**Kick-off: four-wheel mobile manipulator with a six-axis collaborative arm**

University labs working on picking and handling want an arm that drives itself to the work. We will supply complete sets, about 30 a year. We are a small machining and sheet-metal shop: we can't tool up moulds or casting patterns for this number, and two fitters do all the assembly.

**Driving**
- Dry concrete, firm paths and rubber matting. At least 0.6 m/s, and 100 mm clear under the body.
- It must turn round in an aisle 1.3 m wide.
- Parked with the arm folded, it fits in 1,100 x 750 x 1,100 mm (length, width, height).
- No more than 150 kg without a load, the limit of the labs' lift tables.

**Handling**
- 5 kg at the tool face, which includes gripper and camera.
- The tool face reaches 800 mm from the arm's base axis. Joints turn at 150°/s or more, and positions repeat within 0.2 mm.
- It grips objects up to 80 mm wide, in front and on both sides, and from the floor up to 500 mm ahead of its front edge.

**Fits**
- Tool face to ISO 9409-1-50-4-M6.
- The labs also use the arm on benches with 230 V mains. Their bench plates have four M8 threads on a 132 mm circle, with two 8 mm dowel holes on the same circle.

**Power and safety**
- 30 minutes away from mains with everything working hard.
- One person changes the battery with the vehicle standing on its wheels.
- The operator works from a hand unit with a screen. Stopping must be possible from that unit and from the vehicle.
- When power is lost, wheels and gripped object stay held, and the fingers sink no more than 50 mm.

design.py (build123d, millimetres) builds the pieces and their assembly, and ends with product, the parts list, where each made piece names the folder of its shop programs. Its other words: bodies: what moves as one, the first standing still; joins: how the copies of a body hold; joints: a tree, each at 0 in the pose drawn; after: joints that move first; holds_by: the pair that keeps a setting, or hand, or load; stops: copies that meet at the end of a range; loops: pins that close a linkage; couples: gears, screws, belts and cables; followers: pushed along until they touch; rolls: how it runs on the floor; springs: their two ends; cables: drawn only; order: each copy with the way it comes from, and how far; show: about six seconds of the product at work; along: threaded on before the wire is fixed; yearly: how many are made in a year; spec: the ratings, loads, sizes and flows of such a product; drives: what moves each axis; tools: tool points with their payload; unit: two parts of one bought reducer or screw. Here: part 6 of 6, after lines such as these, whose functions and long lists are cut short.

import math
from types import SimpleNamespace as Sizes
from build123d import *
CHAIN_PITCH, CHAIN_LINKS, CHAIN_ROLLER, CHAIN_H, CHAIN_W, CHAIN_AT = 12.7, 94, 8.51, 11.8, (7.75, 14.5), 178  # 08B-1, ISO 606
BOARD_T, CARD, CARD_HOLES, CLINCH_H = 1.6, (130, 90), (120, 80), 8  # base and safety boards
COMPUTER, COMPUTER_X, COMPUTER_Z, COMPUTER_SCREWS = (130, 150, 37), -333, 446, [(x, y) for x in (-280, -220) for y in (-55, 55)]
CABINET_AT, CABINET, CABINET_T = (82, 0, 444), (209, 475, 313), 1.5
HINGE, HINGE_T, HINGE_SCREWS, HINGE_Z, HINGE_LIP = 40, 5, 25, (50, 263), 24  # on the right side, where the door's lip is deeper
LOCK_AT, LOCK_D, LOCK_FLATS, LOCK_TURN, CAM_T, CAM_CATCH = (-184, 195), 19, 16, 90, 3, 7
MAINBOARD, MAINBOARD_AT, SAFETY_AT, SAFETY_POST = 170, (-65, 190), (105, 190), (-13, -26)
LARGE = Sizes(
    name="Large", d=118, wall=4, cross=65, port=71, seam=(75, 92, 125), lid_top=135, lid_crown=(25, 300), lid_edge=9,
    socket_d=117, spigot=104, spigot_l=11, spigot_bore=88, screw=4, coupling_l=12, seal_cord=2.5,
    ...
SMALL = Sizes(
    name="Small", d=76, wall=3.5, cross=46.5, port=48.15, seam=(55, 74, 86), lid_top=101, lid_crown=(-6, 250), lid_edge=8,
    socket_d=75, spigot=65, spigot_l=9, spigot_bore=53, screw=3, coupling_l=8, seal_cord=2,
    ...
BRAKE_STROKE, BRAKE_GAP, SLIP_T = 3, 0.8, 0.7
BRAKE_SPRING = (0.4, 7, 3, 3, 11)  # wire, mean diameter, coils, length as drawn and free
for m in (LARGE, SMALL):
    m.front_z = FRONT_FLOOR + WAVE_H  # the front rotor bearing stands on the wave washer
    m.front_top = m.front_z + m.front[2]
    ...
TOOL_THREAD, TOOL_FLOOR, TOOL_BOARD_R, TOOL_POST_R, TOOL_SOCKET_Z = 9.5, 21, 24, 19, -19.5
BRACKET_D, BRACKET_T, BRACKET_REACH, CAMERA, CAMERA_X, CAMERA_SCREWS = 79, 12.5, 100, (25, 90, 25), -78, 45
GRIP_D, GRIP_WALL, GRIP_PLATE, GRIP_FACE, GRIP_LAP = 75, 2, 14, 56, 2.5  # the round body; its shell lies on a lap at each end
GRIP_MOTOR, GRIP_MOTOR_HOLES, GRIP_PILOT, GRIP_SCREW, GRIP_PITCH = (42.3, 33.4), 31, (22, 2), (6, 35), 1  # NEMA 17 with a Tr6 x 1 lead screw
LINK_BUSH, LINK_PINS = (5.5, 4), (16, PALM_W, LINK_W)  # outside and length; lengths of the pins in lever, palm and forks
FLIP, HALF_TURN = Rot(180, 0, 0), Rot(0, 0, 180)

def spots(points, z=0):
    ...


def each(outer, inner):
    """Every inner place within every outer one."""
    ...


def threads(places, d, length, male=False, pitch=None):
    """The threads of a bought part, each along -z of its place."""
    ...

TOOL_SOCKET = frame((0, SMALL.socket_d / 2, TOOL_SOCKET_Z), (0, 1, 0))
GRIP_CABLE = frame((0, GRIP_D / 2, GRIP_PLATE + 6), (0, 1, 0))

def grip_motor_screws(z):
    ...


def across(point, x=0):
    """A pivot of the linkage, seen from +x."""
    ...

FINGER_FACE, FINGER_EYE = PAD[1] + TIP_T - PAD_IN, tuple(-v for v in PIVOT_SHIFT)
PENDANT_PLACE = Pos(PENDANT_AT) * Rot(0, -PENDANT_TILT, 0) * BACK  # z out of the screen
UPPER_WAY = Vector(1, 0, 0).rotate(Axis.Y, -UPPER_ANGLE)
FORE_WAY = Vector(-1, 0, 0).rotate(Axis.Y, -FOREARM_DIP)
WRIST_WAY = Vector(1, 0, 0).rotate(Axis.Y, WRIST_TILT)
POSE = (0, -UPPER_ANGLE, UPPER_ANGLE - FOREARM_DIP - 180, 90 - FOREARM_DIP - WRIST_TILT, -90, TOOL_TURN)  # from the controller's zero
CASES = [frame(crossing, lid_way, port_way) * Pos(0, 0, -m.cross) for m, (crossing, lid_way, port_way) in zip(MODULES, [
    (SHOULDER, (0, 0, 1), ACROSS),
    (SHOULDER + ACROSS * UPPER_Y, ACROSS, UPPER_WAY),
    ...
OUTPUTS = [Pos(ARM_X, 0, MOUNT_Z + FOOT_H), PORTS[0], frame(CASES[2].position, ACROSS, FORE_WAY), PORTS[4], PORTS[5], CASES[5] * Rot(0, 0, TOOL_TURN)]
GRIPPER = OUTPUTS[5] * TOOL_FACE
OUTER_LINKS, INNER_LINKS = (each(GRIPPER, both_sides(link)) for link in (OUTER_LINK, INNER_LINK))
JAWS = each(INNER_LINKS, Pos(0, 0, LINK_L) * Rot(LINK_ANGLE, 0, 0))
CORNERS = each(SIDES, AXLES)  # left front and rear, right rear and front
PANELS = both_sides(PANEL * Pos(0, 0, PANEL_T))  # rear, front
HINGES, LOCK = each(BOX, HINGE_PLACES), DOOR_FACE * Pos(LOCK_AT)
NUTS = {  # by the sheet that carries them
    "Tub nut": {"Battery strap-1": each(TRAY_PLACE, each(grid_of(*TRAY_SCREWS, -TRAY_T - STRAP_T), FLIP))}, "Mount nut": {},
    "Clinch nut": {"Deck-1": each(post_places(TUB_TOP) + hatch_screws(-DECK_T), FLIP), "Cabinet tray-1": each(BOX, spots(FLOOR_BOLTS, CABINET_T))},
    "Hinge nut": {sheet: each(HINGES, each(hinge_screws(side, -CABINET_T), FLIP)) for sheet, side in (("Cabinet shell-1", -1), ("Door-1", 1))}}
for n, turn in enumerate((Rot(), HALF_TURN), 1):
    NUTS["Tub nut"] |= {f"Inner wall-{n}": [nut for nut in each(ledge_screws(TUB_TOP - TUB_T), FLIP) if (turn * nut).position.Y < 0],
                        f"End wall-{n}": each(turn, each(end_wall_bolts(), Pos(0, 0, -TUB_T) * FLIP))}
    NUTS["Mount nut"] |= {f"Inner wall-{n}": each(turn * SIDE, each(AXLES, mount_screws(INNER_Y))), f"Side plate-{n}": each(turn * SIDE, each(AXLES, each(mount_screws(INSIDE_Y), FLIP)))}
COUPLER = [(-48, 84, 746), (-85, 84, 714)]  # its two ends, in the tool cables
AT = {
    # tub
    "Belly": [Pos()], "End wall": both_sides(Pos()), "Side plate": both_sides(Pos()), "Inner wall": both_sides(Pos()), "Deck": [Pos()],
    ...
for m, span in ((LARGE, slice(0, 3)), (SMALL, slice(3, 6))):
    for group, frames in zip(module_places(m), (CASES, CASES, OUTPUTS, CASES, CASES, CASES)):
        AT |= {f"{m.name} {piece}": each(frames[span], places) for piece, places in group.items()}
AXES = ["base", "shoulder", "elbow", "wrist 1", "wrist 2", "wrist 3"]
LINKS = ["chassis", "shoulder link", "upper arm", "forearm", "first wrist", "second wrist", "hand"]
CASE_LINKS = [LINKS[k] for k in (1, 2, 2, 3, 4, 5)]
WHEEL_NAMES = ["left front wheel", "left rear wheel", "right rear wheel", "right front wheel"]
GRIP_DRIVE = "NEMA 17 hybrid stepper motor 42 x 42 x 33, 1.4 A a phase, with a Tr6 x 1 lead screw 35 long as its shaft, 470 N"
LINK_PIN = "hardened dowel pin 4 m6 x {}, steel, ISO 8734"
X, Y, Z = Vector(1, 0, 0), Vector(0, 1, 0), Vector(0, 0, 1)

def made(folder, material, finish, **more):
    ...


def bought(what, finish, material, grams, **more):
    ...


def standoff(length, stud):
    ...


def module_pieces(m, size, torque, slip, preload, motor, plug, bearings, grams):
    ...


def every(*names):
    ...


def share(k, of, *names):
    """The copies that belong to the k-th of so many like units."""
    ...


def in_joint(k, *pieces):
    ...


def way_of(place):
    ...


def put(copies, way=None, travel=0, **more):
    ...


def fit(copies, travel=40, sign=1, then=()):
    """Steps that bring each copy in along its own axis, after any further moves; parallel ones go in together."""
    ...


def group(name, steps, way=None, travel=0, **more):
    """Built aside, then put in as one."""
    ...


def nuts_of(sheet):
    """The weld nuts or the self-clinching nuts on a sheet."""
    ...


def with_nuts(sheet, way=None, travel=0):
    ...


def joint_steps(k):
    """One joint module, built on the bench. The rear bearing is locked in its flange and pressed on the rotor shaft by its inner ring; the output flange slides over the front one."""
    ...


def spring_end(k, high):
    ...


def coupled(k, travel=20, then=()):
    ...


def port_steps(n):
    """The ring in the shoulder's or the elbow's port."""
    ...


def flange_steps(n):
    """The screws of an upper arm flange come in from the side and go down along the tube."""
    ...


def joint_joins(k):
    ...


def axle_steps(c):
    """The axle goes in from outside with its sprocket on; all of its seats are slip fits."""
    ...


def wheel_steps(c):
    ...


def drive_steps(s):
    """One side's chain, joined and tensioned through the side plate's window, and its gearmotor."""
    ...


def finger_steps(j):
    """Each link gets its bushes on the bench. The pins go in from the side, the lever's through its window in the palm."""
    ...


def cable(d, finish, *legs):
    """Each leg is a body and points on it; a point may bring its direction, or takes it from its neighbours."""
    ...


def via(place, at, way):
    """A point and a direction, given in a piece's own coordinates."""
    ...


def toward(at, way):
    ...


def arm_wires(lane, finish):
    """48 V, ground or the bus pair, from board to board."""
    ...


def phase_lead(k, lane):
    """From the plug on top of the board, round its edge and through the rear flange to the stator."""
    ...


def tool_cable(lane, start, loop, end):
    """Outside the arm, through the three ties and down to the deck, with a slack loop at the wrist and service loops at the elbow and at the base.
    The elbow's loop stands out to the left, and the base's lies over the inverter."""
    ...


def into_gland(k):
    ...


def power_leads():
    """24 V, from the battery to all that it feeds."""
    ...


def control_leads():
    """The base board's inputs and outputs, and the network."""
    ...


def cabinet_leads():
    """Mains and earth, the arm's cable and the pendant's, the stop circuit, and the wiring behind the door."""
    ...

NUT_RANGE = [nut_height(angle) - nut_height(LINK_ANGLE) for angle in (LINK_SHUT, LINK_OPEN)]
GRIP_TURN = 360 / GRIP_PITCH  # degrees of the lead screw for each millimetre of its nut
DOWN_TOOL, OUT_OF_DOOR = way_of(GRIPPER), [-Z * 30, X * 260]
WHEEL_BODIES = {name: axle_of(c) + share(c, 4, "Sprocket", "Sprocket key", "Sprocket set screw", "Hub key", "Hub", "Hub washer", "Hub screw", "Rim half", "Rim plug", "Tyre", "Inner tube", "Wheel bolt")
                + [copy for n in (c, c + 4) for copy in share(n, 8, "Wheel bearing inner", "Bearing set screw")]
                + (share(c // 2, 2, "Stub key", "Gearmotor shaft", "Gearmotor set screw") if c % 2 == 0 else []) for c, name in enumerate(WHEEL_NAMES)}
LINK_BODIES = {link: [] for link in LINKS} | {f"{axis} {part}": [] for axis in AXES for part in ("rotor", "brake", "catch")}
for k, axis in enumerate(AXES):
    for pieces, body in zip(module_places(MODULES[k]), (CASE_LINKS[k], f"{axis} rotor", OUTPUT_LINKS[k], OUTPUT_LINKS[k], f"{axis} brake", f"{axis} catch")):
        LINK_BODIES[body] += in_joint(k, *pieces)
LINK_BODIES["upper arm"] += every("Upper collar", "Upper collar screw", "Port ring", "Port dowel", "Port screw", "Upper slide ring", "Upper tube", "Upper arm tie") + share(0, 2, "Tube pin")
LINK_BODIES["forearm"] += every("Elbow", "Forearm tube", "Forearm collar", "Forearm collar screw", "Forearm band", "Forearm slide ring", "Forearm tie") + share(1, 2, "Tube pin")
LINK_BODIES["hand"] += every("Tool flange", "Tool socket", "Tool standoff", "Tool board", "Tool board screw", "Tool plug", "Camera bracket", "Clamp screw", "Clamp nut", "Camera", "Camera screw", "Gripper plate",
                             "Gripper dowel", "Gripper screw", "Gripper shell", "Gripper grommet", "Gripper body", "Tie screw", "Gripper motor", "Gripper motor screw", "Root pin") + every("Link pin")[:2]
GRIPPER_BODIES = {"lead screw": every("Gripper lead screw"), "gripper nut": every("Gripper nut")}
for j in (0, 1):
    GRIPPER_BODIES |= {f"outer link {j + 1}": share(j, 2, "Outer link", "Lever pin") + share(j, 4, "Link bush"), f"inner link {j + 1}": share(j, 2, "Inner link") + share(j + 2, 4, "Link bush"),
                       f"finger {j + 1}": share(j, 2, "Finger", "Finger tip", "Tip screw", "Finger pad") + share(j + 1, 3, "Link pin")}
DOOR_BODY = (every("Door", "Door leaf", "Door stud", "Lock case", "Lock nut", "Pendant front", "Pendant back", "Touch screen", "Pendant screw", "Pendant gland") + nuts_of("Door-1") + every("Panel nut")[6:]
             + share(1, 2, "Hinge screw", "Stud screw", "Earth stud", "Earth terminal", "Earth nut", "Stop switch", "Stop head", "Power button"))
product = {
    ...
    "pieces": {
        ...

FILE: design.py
        "Foot": made("foot", "aluminium 6061-T6", "aluminium"),
        "Foot screw": {"bought": "ISO4762 M8x25"},
        "Foot dowel": {"bought": "ISO2338 8x16"},
        "Upper collar": made("upper_collar", "aluminium 6061-T6", "aluminium"),
        "Upper collar screw": {"bought": "ISO10642 M4x12"},
        "Port ring": made("port_ring", "aluminium 6061-T6", "aluminium"),
        "Port dowel": {"bought": "ISO2338 4x12"},
        "Port screw": {"bought": "ISO4762 M4x12"},
        "Upper slide ring": made("large_slide_ring", "acetal (POM)", "#7d7f83 plastic", flexible=True),
        "Upper tube": made("upper_tube", "aluminium 6061-T6", "aluminium"),
        "Tube pin": {"bought": "ISO2338 4x6"},
        "Elbow": made("elbow", "aluminium 6061-T6", "#7d7f83 paint"),
        "Forearm tube": made("forearm_tube", "aluminium 6061-T6", "aluminium"),
        "Forearm collar": made("forearm_collar", "aluminium 6061-T6", "aluminium"),
        "Forearm collar screw": {"bought": "ISO10642 M3x8"},
        "Forearm band": made("small_band", "rubber EPDM", "black rubber"),
        "Forearm slide ring": made("small_slide_ring", "acetal (POM)", "#8b8d91 plastic", flexible=True),
        "Forearm tie": bought("cable tie 4.4 x 300", "black plastic", "PA6", 2, flexible=True),
        "Upper arm tie": bought("cable tie 4.4 x 370", "black plastic", "PA6", 2, flexible=True),
        "Tool flange": made("tool_flange", "aluminium 6061-T6", "aluminium"),
        "Tool socket": bought("circular connector M8 A, 8 pins, panel, with cap", "nickel", "brass", 8, threads=threads(Pos(), 8, 7, True, 1)),
        "Tool standoff": standoff(5, 6),
        "Tool board": made("tool_board", "FR4", "green"),
        "Tool board screw": {"bought": "ISO7380 M3x5"},
        "Tool plug": bought("keyed 4-way plug with board header, 2 mm pitch, 2 A", "white plastic", "PA6", 1),
        "Gripper grommet": bought("rubber grommet for a 6 hole, 2 panel", "black rubber", "rubber EPDM", 0.3),
        "Camera bracket": made("camera_bracket", "PETG", "#b9d985 plastic"),
        "Clamp screw": {"bought": "ISO4762 M4x20"},
        "Clamp nut": {"bought": "ISO10511 M4"},
        "Camera": bought("stereo depth camera 90 x 25 x 25, USB 5 V", "aluminium", "aluminium", 72, threads=threads(each(spots([(0, -CAMERA_SCREWS / 2), (0, CAMERA_SCREWS / 2)]), FLIP), 3, 6)),
        "Camera screw": {"bought": "ISO7380 M3x14"},
        "Gripper plate": made("gripper_plate", "aluminium 6061-T6", "black anodised"),
        "Gripper dowel": {"bought": "ISO2338 6x10"},
        "Gripper screw": {"bought": "ISO7380 M6x12"},
        "Gripper shell": made("gripper_shell", "aluminium 6061-T6", "black anodised"),
        "Gripper body": made("gripper_body", "aluminium 6061-T6", "black anodised"),
        "Tie screw": {"bought": "ISO4762 M4x45"},
        "Gripper motor": bought(GRIP_DRIVE, "steel", "steel", 210, threads=threads(grip_motor_screws(0), 3, 4.5)),
        "Gripper lead screw": bought(GRIP_DRIVE, "stainless steel", "stainless steel", 14, threads=threads(Pos(0, 0, GRIP_SCREW[1]), GRIP_SCREW[0], GRIP_SCREW[1] - GRIP_PILOT[1], True, GRIP_PITCH)),
        "Gripper motor screw": {"bought": "ISO4762 M3x16"},
        "Gripper nut": made("gripper_nut", "phosphor bronze", "bronze"),
        "Outer link": made("outer_link", "aluminium 7075-T6", "black anodised"),
        "Inner link": made("inner_link", "aluminium 7075-T6", "black anodised"),
        **{name: bought(LINK_PIN.format(length), "ground steel", "hardened steel, 60 HRC", round(0.1 * length, 1)) for name, length in zip(("Lever pin", "Root pin", "Link pin"), LINK_PINS)},
        "Link bush": bought("self-lubricating polyamide bearing sleeve 4 x 5.5 x 4", "#3a3a3c plastic", "PA6", 0.06),
        "Finger": made("finger", "aluminium 6061-T6", "black anodised"),
        "Finger tip": made("finger_tip", "mild steel S235", "blackened steel"),
        "Tip screw": {"bought": "ISO7380 M3x8"},
        "Finger pad": made("finger_pad", "rubber NBR", "black rubber"),
        # the stars slip at 202 and 30 N m at the joint; holding the arm takes half of that
        **module_pieces(LARGE, 25, (140, 204, 369), 2, 90, "frameless torque motor 85 x 17, bore 51, 48 V 14 A, 1.8 N m, 3000 rpm", "6 ways, two contacts a pole, 17 A", (6805, 6805), (660, 180, 600, 385, 150, 5.4, 18)),
        **module_pieces(SMALL, 14, (14, 36, 70), 0.3, 30, "frameless torque motor 50 x 8, bore 26, 48 V 2.5 A, 0.25 N m, 4000 rpm", "4 ways, 8.5 A", (6802, 6801), (230, 50, 160, 83, 32, 2.7, 8)),
    },
    "bodies": {**LINK_BODIES, **WHEEL_BODIES, "door": DOOR_BODY, "door lock": every("Lock barrel", "Lock cam", "Lock screw"), **GRIPPER_BODIES},
    "joins": [
        # MIG seams on the tub, rims, bumpers and pedestal, TIG on the cabinet. All screws in metal are set with medium thread locker.
        *[[nut, sheet, how] for how, names in (("weld", ("Tub nut", "Mount nut")), ("press", ("Clinch nut", "Hinge nut")))
          for sheet in dict.fromkeys(sheet for name in names for sheet in NUTS[name]) for nut in nuts_of(sheet)],
        ["Earth stud-1", "Cabinet tray-1", "press"], ["Earth stud-2", "Door-1", "press"],
        *[[insert, f"Grille-{k // 4 + 1}", "press"] for k, insert in enumerate(every("Grille insert"))],  # melted in
        *[[wall, "Belly-1", "weld"] for wall in every("End wall", "Side plate", "Inner wall", "Battery strap")], *[[a, b, "weld"] for a in every("Side plate") for b in every("End wall")],
        *[[stay, f"Bumper-{k // 2 + 1}", "weld"] for k, stay in enumerate(every("Bumper stay"))],
        *[[piece, "Pedestal-1", "weld"] for piece in every("Pedestal front", "Shelf", "Weld nut")], *[[piece, "Cabinet shell-1", "weld"] for piece in every("Cabinet tray", "Door frame")],
        *[[collar, "Door frame-1", "weld"] for collar in every("Door collar")],
        *[[*share(c, 4, "Rim half"), "weld"] for c in range(4)], *[[lug, "Belly-1", "weld"] for lug in every("Torque lug")],
        *[[*share(s, 2, "Torque bush", "Torque arm"), "press"] for s in (0, 1)],
        *[[post, "Service tray-1" if k < 4 else "Cabinet tray-1", "press"] for k, post in enumerate(every("Board standoff"))],
        ["Battery pad-1", "Service tray-1", "glue"], ["Door seal-1", "Door frame-1", "glue"], ["Touch screen-1", "Pendant front-1", "glue"],
        ["Network switch-1", "Inverter-1", "glue"],  # on self-adhesive hook-and-loop pads
        ["Mains plug-1", "Inverter-1", "press"], ["Inverter plug-1", "Inverter-1", "press"], ["Battery plug-1", "Battery-1", "press"],  # the contact springs hold them
        *[[stop, "Top hat rail-1", "clamp"] for stop in every("End stop")], *[["Pendant back-1", stud, "snap"] for stud in every("Door stud")],
        *[[dowel, "Foot-1", "press"] for dowel in every("Foot dowel")], ["Gripper dowel-1", "Tool flange-1", "press"], *[[*share(n, 2, "Port dowel", "Port ring"), "press"] for n in (0, 1)],
        *[[collar, "Upper tube-1", "glue"] for collar in every("Upper collar")], ["Forearm tube-1", "Elbow-1", "glue"], ["Forearm tube-1", "Forearm collar-1", "glue"],
        *[[pin, lap, "press"] for pin, lap in zip(every("Tube pin"), every("Upper collar", "Elbow", "Forearm collar"))],
        *[[tie, "Forearm tube-1", "tie"] for tie in every("Forearm tie")], ["Upper arm tie-1", "Upper tube-1", "tie"],
        ["Tool plug-1", "Tool board-1", "solder"], ["Camera bracket-1", "Tool flange-1", "clamp"],
        *[[pin, "Gripper body-1", "press"] for pin in every("Root pin") + every("Link pin")[:2]], *[[*share(j, 2, "Lever pin", "Outer link"), "press"] for j in (0, 1)],
        *[[pin, f"Finger-{j}", "press"] for j in (1, 2) for pin in share(j, 3, "Link pin")],
        *[[bush, link, "press"] for n, link in enumerate(every("Outer link", "Inner link")) for bush in share(n, 4, "Link bush")],
        *[[pad, tip, "glue"] for pad, tip in zip(every("Finger pad"), every("Finger tip"))],
        *[join for k in range(6) for join in joint_joins(k)],
    ],
    "joints": [
        *[{"name": name, "type": "hinge", "on": "chassis", "moves": name, "at": (corner * Pos(0, 0, CHAIN_AT)).position, "axis": [0, -1, 0]} for name, corner in zip(WHEEL_NAMES, CORNERS)],
        *[{"name": axis, "type": "hinge", "on": LINKS[k], "moves": LINKS[k + 1], "at": CASES[k].position, "axis": way_of(CASES[k]), "range": [-360 - POSE[k], 360 - POSE[k]]} for k, axis in enumerate(AXES)],
        # the solenoid holds the pin down against its spring only while it is powered
        *[{"name": f"{axis} brake", "type": "slide", "on": CASE_LINKS[k], "moves": f"{axis} brake", "at": spring_end(k, 0), "axis": way_of(CASES[k]), "range": [0, BRAKE_STROKE],
           "holds_by": in_joint(k, "brake solenoid", "brake pin")} for k, axis in enumerate(AXES)],
        *[{"name": f"{axis} catch", "type": "slide", "on": CASE_LINKS[k], "moves": f"{axis} catch", "at": spring_end(k, 0), "axis": way_of(CASES[k]), "range": [0, BRAKE_STROKE]} for k, axis in enumerate(AXES)],
        *[{"name": f"{axis} rotor", "type": "hinge", "on": CASE_LINKS[k], "moves": f"{axis} rotor", "at": CASES[k].position, "axis": way_of(CASES[k])} for k, axis in enumerate(AXES)],
        {"name": "grip", "type": "hinge", "on": "hand", "moves": "lead screw", "at": AT["Gripper lead screw"][0].position, "axis": -DOWN_TOOL, "range": [GRIP_TURN * end for end in NUT_RANGE]},
        {"name": "gripper nut", "type": "slide", "on": "hand", "moves": "gripper nut", "at": AT["Gripper nut"][0].position, "axis": DOWN_TOOL, "range": NUT_RANGE},
        *[{"name": f"{name} {j + 1}", "type": "hinge", "on": "hand", "moves": f"{name} {j + 1}", "at": at.position, "axis": -at.x_axis.direction}
          for name, links in (("outer link", OUTER_LINKS), ("inner link", INNER_LINKS)) for j, at in enumerate(links)],
        *[{"name": f"finger {j + 1}", "type": "hinge", "on": f"outer link {j + 1}", "moves": f"finger {j + 1}", "at": (jaw * across(FINGER_EYE)).position, "axis": jaw.x_axis.direction} for j, jaw in enumerate(JAWS)],
        {"name": "door", "type": "hinge", "on": "chassis", "moves": "door", "at": (HINGES[0] * Pos(0, 0, HINGE_T)).position, "axis": Z, "range": [0, 180],
         "after": {"door lock": LOCK_TURN}, "holds_by": ["Lock cam-1", "Door frame-1"]},
        {"name": "door lock", "type": "hinge", "on": "door", "moves": "door lock", "at": LOCK.position, "axis": X, "range": [0, LOCK_TURN], "holds_by": ["Lock case-1", "Lock barrel-1"]},
    ],
    "loops": [{"between": [f"inner link {j + 1}", f"finger {j + 1}"], "at": jaw.position, "axis": jaw.x_axis.direction} for j, jaw in enumerate(JAWS)]
             + [{"between": ["gripper nut", f"outer link {j + 1}"], "type": "slot", "at": (pin * Pos(0, 0, LINK_PINS[0] / 2)).position, "axis": way_of(pin), "along": GRIPPER.y_axis.direction} for j, pin in enumerate(AT["Lever pin"])],
    "stops": [{"joint": "gripper nut", "at": NUT_RANGE[0], "between": every("Finger pad")}, {"joint": "gripper nut", "at": NUT_RANGE[1], "between": every("Gripper nut", "Gripper body")}]
             + [{"joint": f"{axis} brake", "at": at, "between": in_joint(k, "brake pin", "brake solenoid")} for k, axis in enumerate(AXES) for at in (0, BRAKE_STROKE)]
             + [{"joint": f"{axis} catch", "at": BRAKE_STROKE, "between": in_joint(k, "brake collar", "joint board")} for k, axis in enumerate(AXES)]
             + [{"joint": "door", "at": 0, "between": ["Door-1", "Door seal-1"]}, {"joint": "door", "at": 180, "between": ["Door leaf-1", "Cabinet leaf-1"]}],
    "springs": [{"copy": in_joint(k, "brake spring")[0], "from": [CASE_LINKS[k], spring_end(k, 0)], "to": [f"{axis} catch", spring_end(k, BRAKE_SPRING[3])]} for k, axis in enumerate(AXES)],
    "followers": [{"joint": f"{axis} catch", "between": in_joint(k, "brake collar", "brake pin"), "toward": 1} for k, axis in enumerate(AXES)],

    "couples": [
        *[{"follows": WHEEL_NAMES[c + 1], "drive": WHEEL_NAMES[c], "between": [f"Sprocket-{c + 2}", f"Sprocket-{c + 1}"], "belt": f"Chain-{c // 2 + 1}"} for c in (0, 2)],
        # where the housing is the moving link, the rotor turns the other way in it
        *[{"follows": f"{axis} rotor", "drive": axis, "ratio": -101 if k < 2 else 101, "between": in_joint(k, "wave generator", "gear output"), "unit": True} for k, axis in enumerate(AXES)],
        {"follows": "gripper nut", "drive": "grip", "ratio": 1 / GRIP_TURN, "between": every("Gripper nut", "Gripper lead screw")},
    ],
    "drives": [
        *[{"joint": WHEEL_NAMES[2 * s], "by": share(s, 2, "Gearmotor", "Gearmotor shaft"), "rated": 60, "peak": 90, "speed": 280, "brake": True} for s in (0, 1)],
        *[{"joint": axis, "by": in_joint(k, "stator", "rotor"), "rated": 134 if k < 3 else 14, "peak": 150 if k < 3 else 28, "speed": 180, "brake": True} for k, axis in enumerate(AXES)],
        {"joint": "grip", "by": every("Gripper motor", "Gripper lead screw"), "rated": 0.23, "peak": 0.26, "speed": 3600},
    ],
    "tools": [{"on": "Tool flange-1", "at": GRIPPER.position, "payload_kg": 5}],  # the arm's rating at its flange; gripper and camera take 1 kg of it
    "rolls": {"along": [-1, 0, 0], "wheels": [[name, f"Tyre-{c + 1}"] for c, name in enumerate(WHEEL_NAMES)]},
    # Rails
    #   24 V, 63 A: battery, its plug, 80 A main fuse, two-pole 63 A breaker, on 10 mm2 leads to the fuse box's studs; they feed inverter (16 A, by a plug), fuse box (3 A) and contactor (2 x 17 A): 53 A.
    #     With both drivers at their limit and the arm at full power it carries 95 A for some seconds, which breaker, fuse and battery bear.
    #     The charger's socket has a 25 A fuse beside the main one and a return to the negative pole of the battery's plug.
    #   24 V, fuse box, behind the breaker in both poles: converter (15 A) and base board (5 A), each with its return.
    #   24 V switched, 2 x 17 A (27 A peak): contactor to both wheel drivers. The base board closes it once the drivers are precharged, and reads its mirror contact.
    #   230 V, 4 A: inverter, by the earthed mains cord, to the cabinet's two fused supplies. The earth goes to studs on the cabinet's floor and door, and along the arm cable to the foot.
    #   48 V, 12.5 A: arm supply, the safety board's two series switches, arm cable, then from joint board to joint board on two cores of 0.75 mm2 a pole (wrists: one, 8 A). The shunt regulator takes what the arm feeds back.
    #   12 V, 8 A: logic supply to the safety board, which has a fuse each for mainboard, fan and pendant. 12 V, 16 A: converter to computer and network switch.
    # Stop circuit
    #   Each stop button has four contacts, and those of the two buttons lie in series. Two open the safety board's two switches, which feed arm and gripper, the third cuts the contactor's coil,
    #   the fourth the wheel drivers' torque-off input. All eight brakes fall in, and the gripper's lead screw holds. The base board reads both of its loops and does not start again if they differ.
    # Loads and inputs
    #   Each joint motor (15.7 A peak, wrists 3.8 A): the three-phase bridge of its own board, by the three phase leads. Its brake solenoid and both encoder readers are on that board; the white pair is the RS-485 bus.
    #   Each wheel motor with its brake and encoder: its wheel driver, by the orange hybrid cable. The drivers hang on the base board's CAN bus; it lets them drive only with the arm folded.
    #   Gripper motor (1.4 A a phase, 0.5 A from the 48 V): the stepper driver on the safety board; it homes on the open stop, and its current sets the grip. Depth camera (USB): computer. Tool socket: tool board.
    #     The first two go by the cables outside the arm. Their loop at the elbow is 600 long between the ties, where the elbow's whole range takes 480;
    #     while they are tied on, the controller keeps base and wrists within a quarter turn of this pose.
    #   Rear power button and the four panel sockets: base board. Fan: safety board. The pendant's screen and power button: mainboard.
    "cables": [*arm_wires(-1, "red plastic"), *arm_wires(0, "white plastic"), *arm_wires(1, "black plastic"), *[phase_lead(k, lane) for k in range(6) for lane in (-1, 0, 1)], *power_leads(), *control_leads(), *cabinet_leads(),
               tool_cable(1, [via(GRIPPER * GRIP_CABLE, (0, 0, z), Z) for z in (GRIP_MOTOR[0] / 2 - GRIP_D / 2, 0)] + [(-414, 52, 797), (-402, 46, 776), (-394, 36, 762)], [(-380, 20, 797), (-361, -22, 839), (-337, -52, 867), (-316, -52, 911), (-296, -22, 946)],
                          [(-166, 41, 456), toward((-150, 41, 440), X), (-104, 40, 458), (-60, 32, 464), (-10, 44, 472), (34, 94, 456), (58, 146, 436), (98, 142, 398), *into_gland(5), (118, 106, 552),
                           toward((CABINET_AT[0] + CLINCH_H + BOARD_T + 5, SAFETY_AT[0] + 20, CABINET_AT[2] + SAFETY_AT[1] - CARD[1] / 2), Z)]),
               tool_cable(-1, [via(AT["Camera"][0], (0, 2 - CAMERA[1] / 2, 14), -Y), (-488, 170, 813), (-440, 162, 806), (-394, 136, 803), (-388, 100, 772), (-396, 62, 738), (-386, 36, 738)], [(-372, 18, 772), (-352, -22, 832), (-329, -54, 866), (-308, -53, 908), (-291, -26, 943)],
                          [toward((COMPUTER_X + COMPUTER[0], 31, 472), -X)]),
               cable(2.5, "#9c9d97 plastic", ("hand", [via(OUTPUTS[5], (0, 18, 5 - TOOL_FLOOR), (0, 1, -1)), via(OUTPUTS[5] * TOOL_SOCKET, (0, 0, -7), Z)])),
               cable(13, "nickel", ("upper arm", COUPLER))],
    "order": [
        # tub and running gear
        put("Belly-1"), put(every("Torque lug"), Z, 120), *with_nuts("Battery strap-1", Z, 120), *with_nuts("Inner wall-1", Z, 120), *with_nuts("Inner wall-2", Z, 120), *with_nuts("End wall-1", X, 120), *with_nuts("End wall-2", -X, 120),
        *with_nuts("Side plate-1", -Y, 40), *with_nuts("Side plate-2", Y, 40),
        *[step for e, way in enumerate((X, -X)) for step in group(f"bumper {e + 1}", [put(f"Bumper-{e + 1}"), *[put(stay, -way, 60) for stay in share(e, 2, "Bumper stay")]], way, 60)], *fit(every("Bumper screw")),
        put(every("Chain guide"), Z, 240), *fit(every("Guide screw"), 240),
        *[step for c in range(4) for step in axle_steps(c)], *drive_steps(0), *drive_steps(1), *[step for c in range(4) for step in wheel_steps(c)],
        # end panels
        *group("rear panel", [put("End panel-1"), put(["Stop switch-1", "Stop head-1"], way_of(PANELS[0]), 40), *fit(["Power button-1", "Panel socket-1"]), *fit(every("Panel nut")[:3])], way_of(PANELS[0]), 40),
        *group("front panel", [put("End panel-2"), *fit(every("Panel socket")[1:]), *fit(every("Panel nut")[3:6])], way_of(PANELS[1]), 40), *fit(every("Panel screw")),
        # deck
        *group("deck", [*with_nuts("Deck-1"), *fit(every("Gland")[-2:-1]), *fit(every("Gland nut")[-2:-1])], Z, 40), *fit(every("Deck screw")), put("Grommet-1", Z, 20), *fit(every("Oil plug"), 20),
        *group("pedestal", [put("Pedestal-1"), put("Pedestal front-1", -X, 30), put("Shelf-1", -Z, 120), *fit(every("Weld nut")), put("Computer-1", -X, 80), *fit(every("Computer screw")),
                            *fit(every("Bonding screw")), *fit(every("Bonding terminal")), *fit(every("Bonding nut")),
                            put("Top hat rail-1", -Y, 20), *fit(every("Rail screw")), put("End stop-1", X, 90), put(every("Breaker", "Breaker lever"), X, 80), put("End stop-2", X, 60),
                            put("Flange socket-1", -Y, 30), *fit(every("Socket screw"))], Z, 40), *fit(every("Pedestal screw")), *fit(every("Fuse box")), *fit(every("Fuse box screw")),
        put("Converter-1", Z, 100), *fit(every("Converter screw")),
        # cabinet and pendant
        put(every("Cabinet stand"), Z, 100), *fit(every("Stand screw")), put("Cabinet post-1", -Y, 40), put("Cabinet post-2", Y, 40), *fit(every("Post screw"), 120),
        *group("cabinet", [  # built, wired and tested on the bench
            *with_nuts("Cabinet tray-1"), *fit(every("Board standoff")[4:] + ["Earth stud-1"], 20, -1), *with_nuts("Cabinet shell-1", Z, 320), put("Door frame-1", X, 20), put(every("Door collar"), X, 20),
            *fit(["Earth terminal-1"], 100, then=OUT_OF_DOOR), *fit(["Earth nut-1"], 100, then=OUT_OF_DOOR), *fit(every("Shunt regulator"), 100, then=OUT_OF_DOOR), *fit(every("Shunt screw")),
            *fit(every("Back stud")), *fit(every("Stud screw")[:2], then=OUT_OF_DOOR), put("Handle-1", Z, 20), *fit(every("Handle screw"), then=OUT_OF_DOOR),
            *fit(every("Gland")[:-2] + every("Stop socket")), *fit(every("Gland nut")[:-2], 100, then=OUT_OF_DOOR),
            *fit(every("Filter mat"), 20), *[step for n, way in enumerate((-Y, Y)) for step in group(f"grille {n + 1}", [put(share(n, 2, "Grille")), *fit(share(n, 2, "Grille insert"), 10)], way, 20)],
            put(every("Fan frame", "Fan rotor"), path=[Y * 60 - Z * 20, X * 260]), *fit(every("Fan screw", "Grille screw"), then=OUT_OF_DOOR),
            put(every("Mainboard", "Safety board"), X, 240), *fit(every("Board screw")[4:], 240),
            put("Arm supply-1", path=[Y * 40 + Z * 10, X * 240]), put("Logic supply-1", path=[-Y * 40 + Z * 10, X * 240]), *fit(every("Supply screw")),
            put("Door seal-1", X, 30), *group("door", [*with_nuts("Door-1"), *fit(every("Door stud")), *fit(every("Stud screw")[2:]), *fit(["Earth stud-2"], 20, -1), *fit(["Earth terminal-2"]), *fit(["Earth nut-2"]),
                                                       put(every("Lock case", "Lock barrel"), X, 40), *fit(every("Lock nut")), put("Lock cam-1", -X, 10), *fit(every("Lock screw"))], path=[Y * (CAM_CATCH + 1), X * 60]),
            put(every("Cabinet leaf", "Door leaf"), Y, 20), *fit(every("Hinge screw"), 20)], Z, 100),
        *fit(every("Floor screw"), 20),
        *group("pendant", [put("Pendant front-1"), put("Touch screen-1", -way_of(PENDANT_PLACE), 50), put(["Stop switch-2", "Stop head-2"], way_of(PENDANT_PLACE), 40), *fit(["Power button-2"]), *fit(every("Panel nut")[6:8]),
                           *group("pendant back", [put("Pendant back-1"), *fit(every("Pendant gland")), *fit(every("Panel nut")[8:], 15)], -way_of(PENDANT_PLACE), 40), *fit(every("Pendant screw"))], path=[Z * 12, X * 40]),
        # arm: the modules are built on the bench, coupled from the shoulder outward and set on the foot
        *group("foot", [put("Foot-1"), *fit(every("Foot dowel"), 20, -1), *fit(every("Gland")[-1:]), *fit(every("Gland nut")[-1:])], Z, 40), *fit(every("Foot screw")),
        *group("arm", [
            *group("base joint", joint_steps(0)), *group("shoulder joint", joint_steps(1) + port_steps(0), Y, 40), *coupled(1),
            *group("upper tube", [put("Upper tube-1"), *fit(every("Upper collar"), 40, -1), *fit(share(0, 2, "Tube pin"), 10)], UPPER_WAY, 40), *flange_steps(0),
            *group("elbow joint", joint_steps(2) + port_steps(1), UPPER_WAY, 40), *flange_steps(1),
            *group("forearm", [put("Elbow-1"), put("Forearm tube-1", FORE_WAY, 40), put("Forearm collar-1", FORE_WAY, 40), *fit(share(1, 2, "Tube pin"), 10), put("Forearm band-1", FORE_WAY, 30)], -Y, 40), *coupled(2),
            *group("wrist 1 joint", joint_steps(3), FORE_WAY, 40), *fit(every("Forearm collar screw"), 20), put("Forearm slide ring-1", in_place="opened"),
            *group("wrist 2 joint", joint_steps(4), Y, 40), *coupled(3), *group("wrist 3 joint", joint_steps(5), -WRIST_WAY, 40), *coupled(4),
            *group("tool flange", [put("Tool flange-1"), *fit(every("Tool socket")), *fit(every("Tool standoff")), *group("tool board", [put("Tool board-1"), *fit(every("Tool plug"))], -DOWN_TOOL, 40),
                                   *fit(every("Tool board screw"))], DOWN_TOOL, 40), *coupled(5)], Z, 40), *coupled(0, 40, [-Y * 250]),
        *[step for k in range(6) for step in (*fit(in_joint(k, "lid seal"), 70), *fit(in_joint(k, "lid"), 70), *fit(in_joint(k, "lid screw")))],
        # camera and gripper
        *group("camera", [put("Camera bracket-1"), *fit(every("Camera")), *fit(every("Camera screw")), *fit(every("Clamp screw")), *fit(every("Clamp nut"), 15)], DOWN_TOOL, 30),
        *fit(every("Gripper dowel"), 20), put("Gripper plate-1", DOWN_TOOL, 30), *fit(every("Gripper screw")), put("Gripper shell-1", DOWN_TOOL, 30), *fit(every("Gripper grommet"), 15),
        *group("gripper", [put("Gripper body-1"), *group("gripper drive", [put(every("Gripper motor", "Gripper lead screw")), put("Gripper nut-1", DOWN_TOOL, 15)], -DOWN_TOOL, 45),
                           *fit(every("Gripper motor screw"), 50), *finger_steps(0), *finger_steps(1)], DOWN_TOOL, 60),
        *fit(every("Tie screw"), 60), put(every("Forearm tie", "Upper arm tie"), in_place="tied"),
        # last, through the hatch and from the left, as in service: battery, service tray, battery plug, and the lid with the inverter
        put("Battery-1", path=[Z * 230, -Y * 450]),
        *group("service tray", [put("Service tray-1"), *fit(every("Board standoff")[:4], 20, -1), put("Battery pad-1", -Z, 20), put(every("Wheel driver", "Main fuse", "Contactor", "Base board"), Z, 20),
                                *fit(every("Bay screw"), 70), *fit(every("Board screw")[:4])], path=[Z * 70, -Y * 450]),
        *fit(every("Tray screw"), 80), put("Battery plug-1", Z, 90),
        *group("hatch lid", [put("Hatch lid-1"), put(every("Skid"), Z, 30), put("Inverter-1", Z, 100), *fit(every("Inverter screw")), put("Network switch-1", Z, 40)], path=[Z * 2, -Y * 550]),
        *fit(["Hatch screw-1"]), *fit(["Hatch screw-2"], then=[Y * 200]), put("Inverter plug-1", Y, 30), put("Mains plug-1", -Y, 30),
    ],
    "show": [
        {"move": {"roll": 500}, "seconds": 1.3},
        {"move": {"base": 55, "shoulder": -75, "elbow": 25, "wrist 1": -45, "wrist 3": 55, "grip": NUT_RANGE[1] * GRIP_TURN}, "seconds": 1.5},
        {"move": {"grip": -14 * GRIP_TURN}, "seconds": 1.5},
        {"move": {"base": 0, "shoulder": -25, "elbow": 10, "wrist 1": -10, "wrist 2": 50, "wrist 3": 0}, "seconds": 1},
        {"move": {"base": -60, "shoulder": -70, "elbow": 25, "wrist 1": -40, "wrist 2": 0, "wrist 3": -60}, "seconds": 1.2},
        {"move": {"grip": -6 * GRIP_TURN}, "seconds": 0.8},
    ],
    "spec": {"volts": 24, "mates": [["Tool flange-1", "PCD 50"], ["Foot-1", "PCD 132"]],
             "grams": 112000},
}
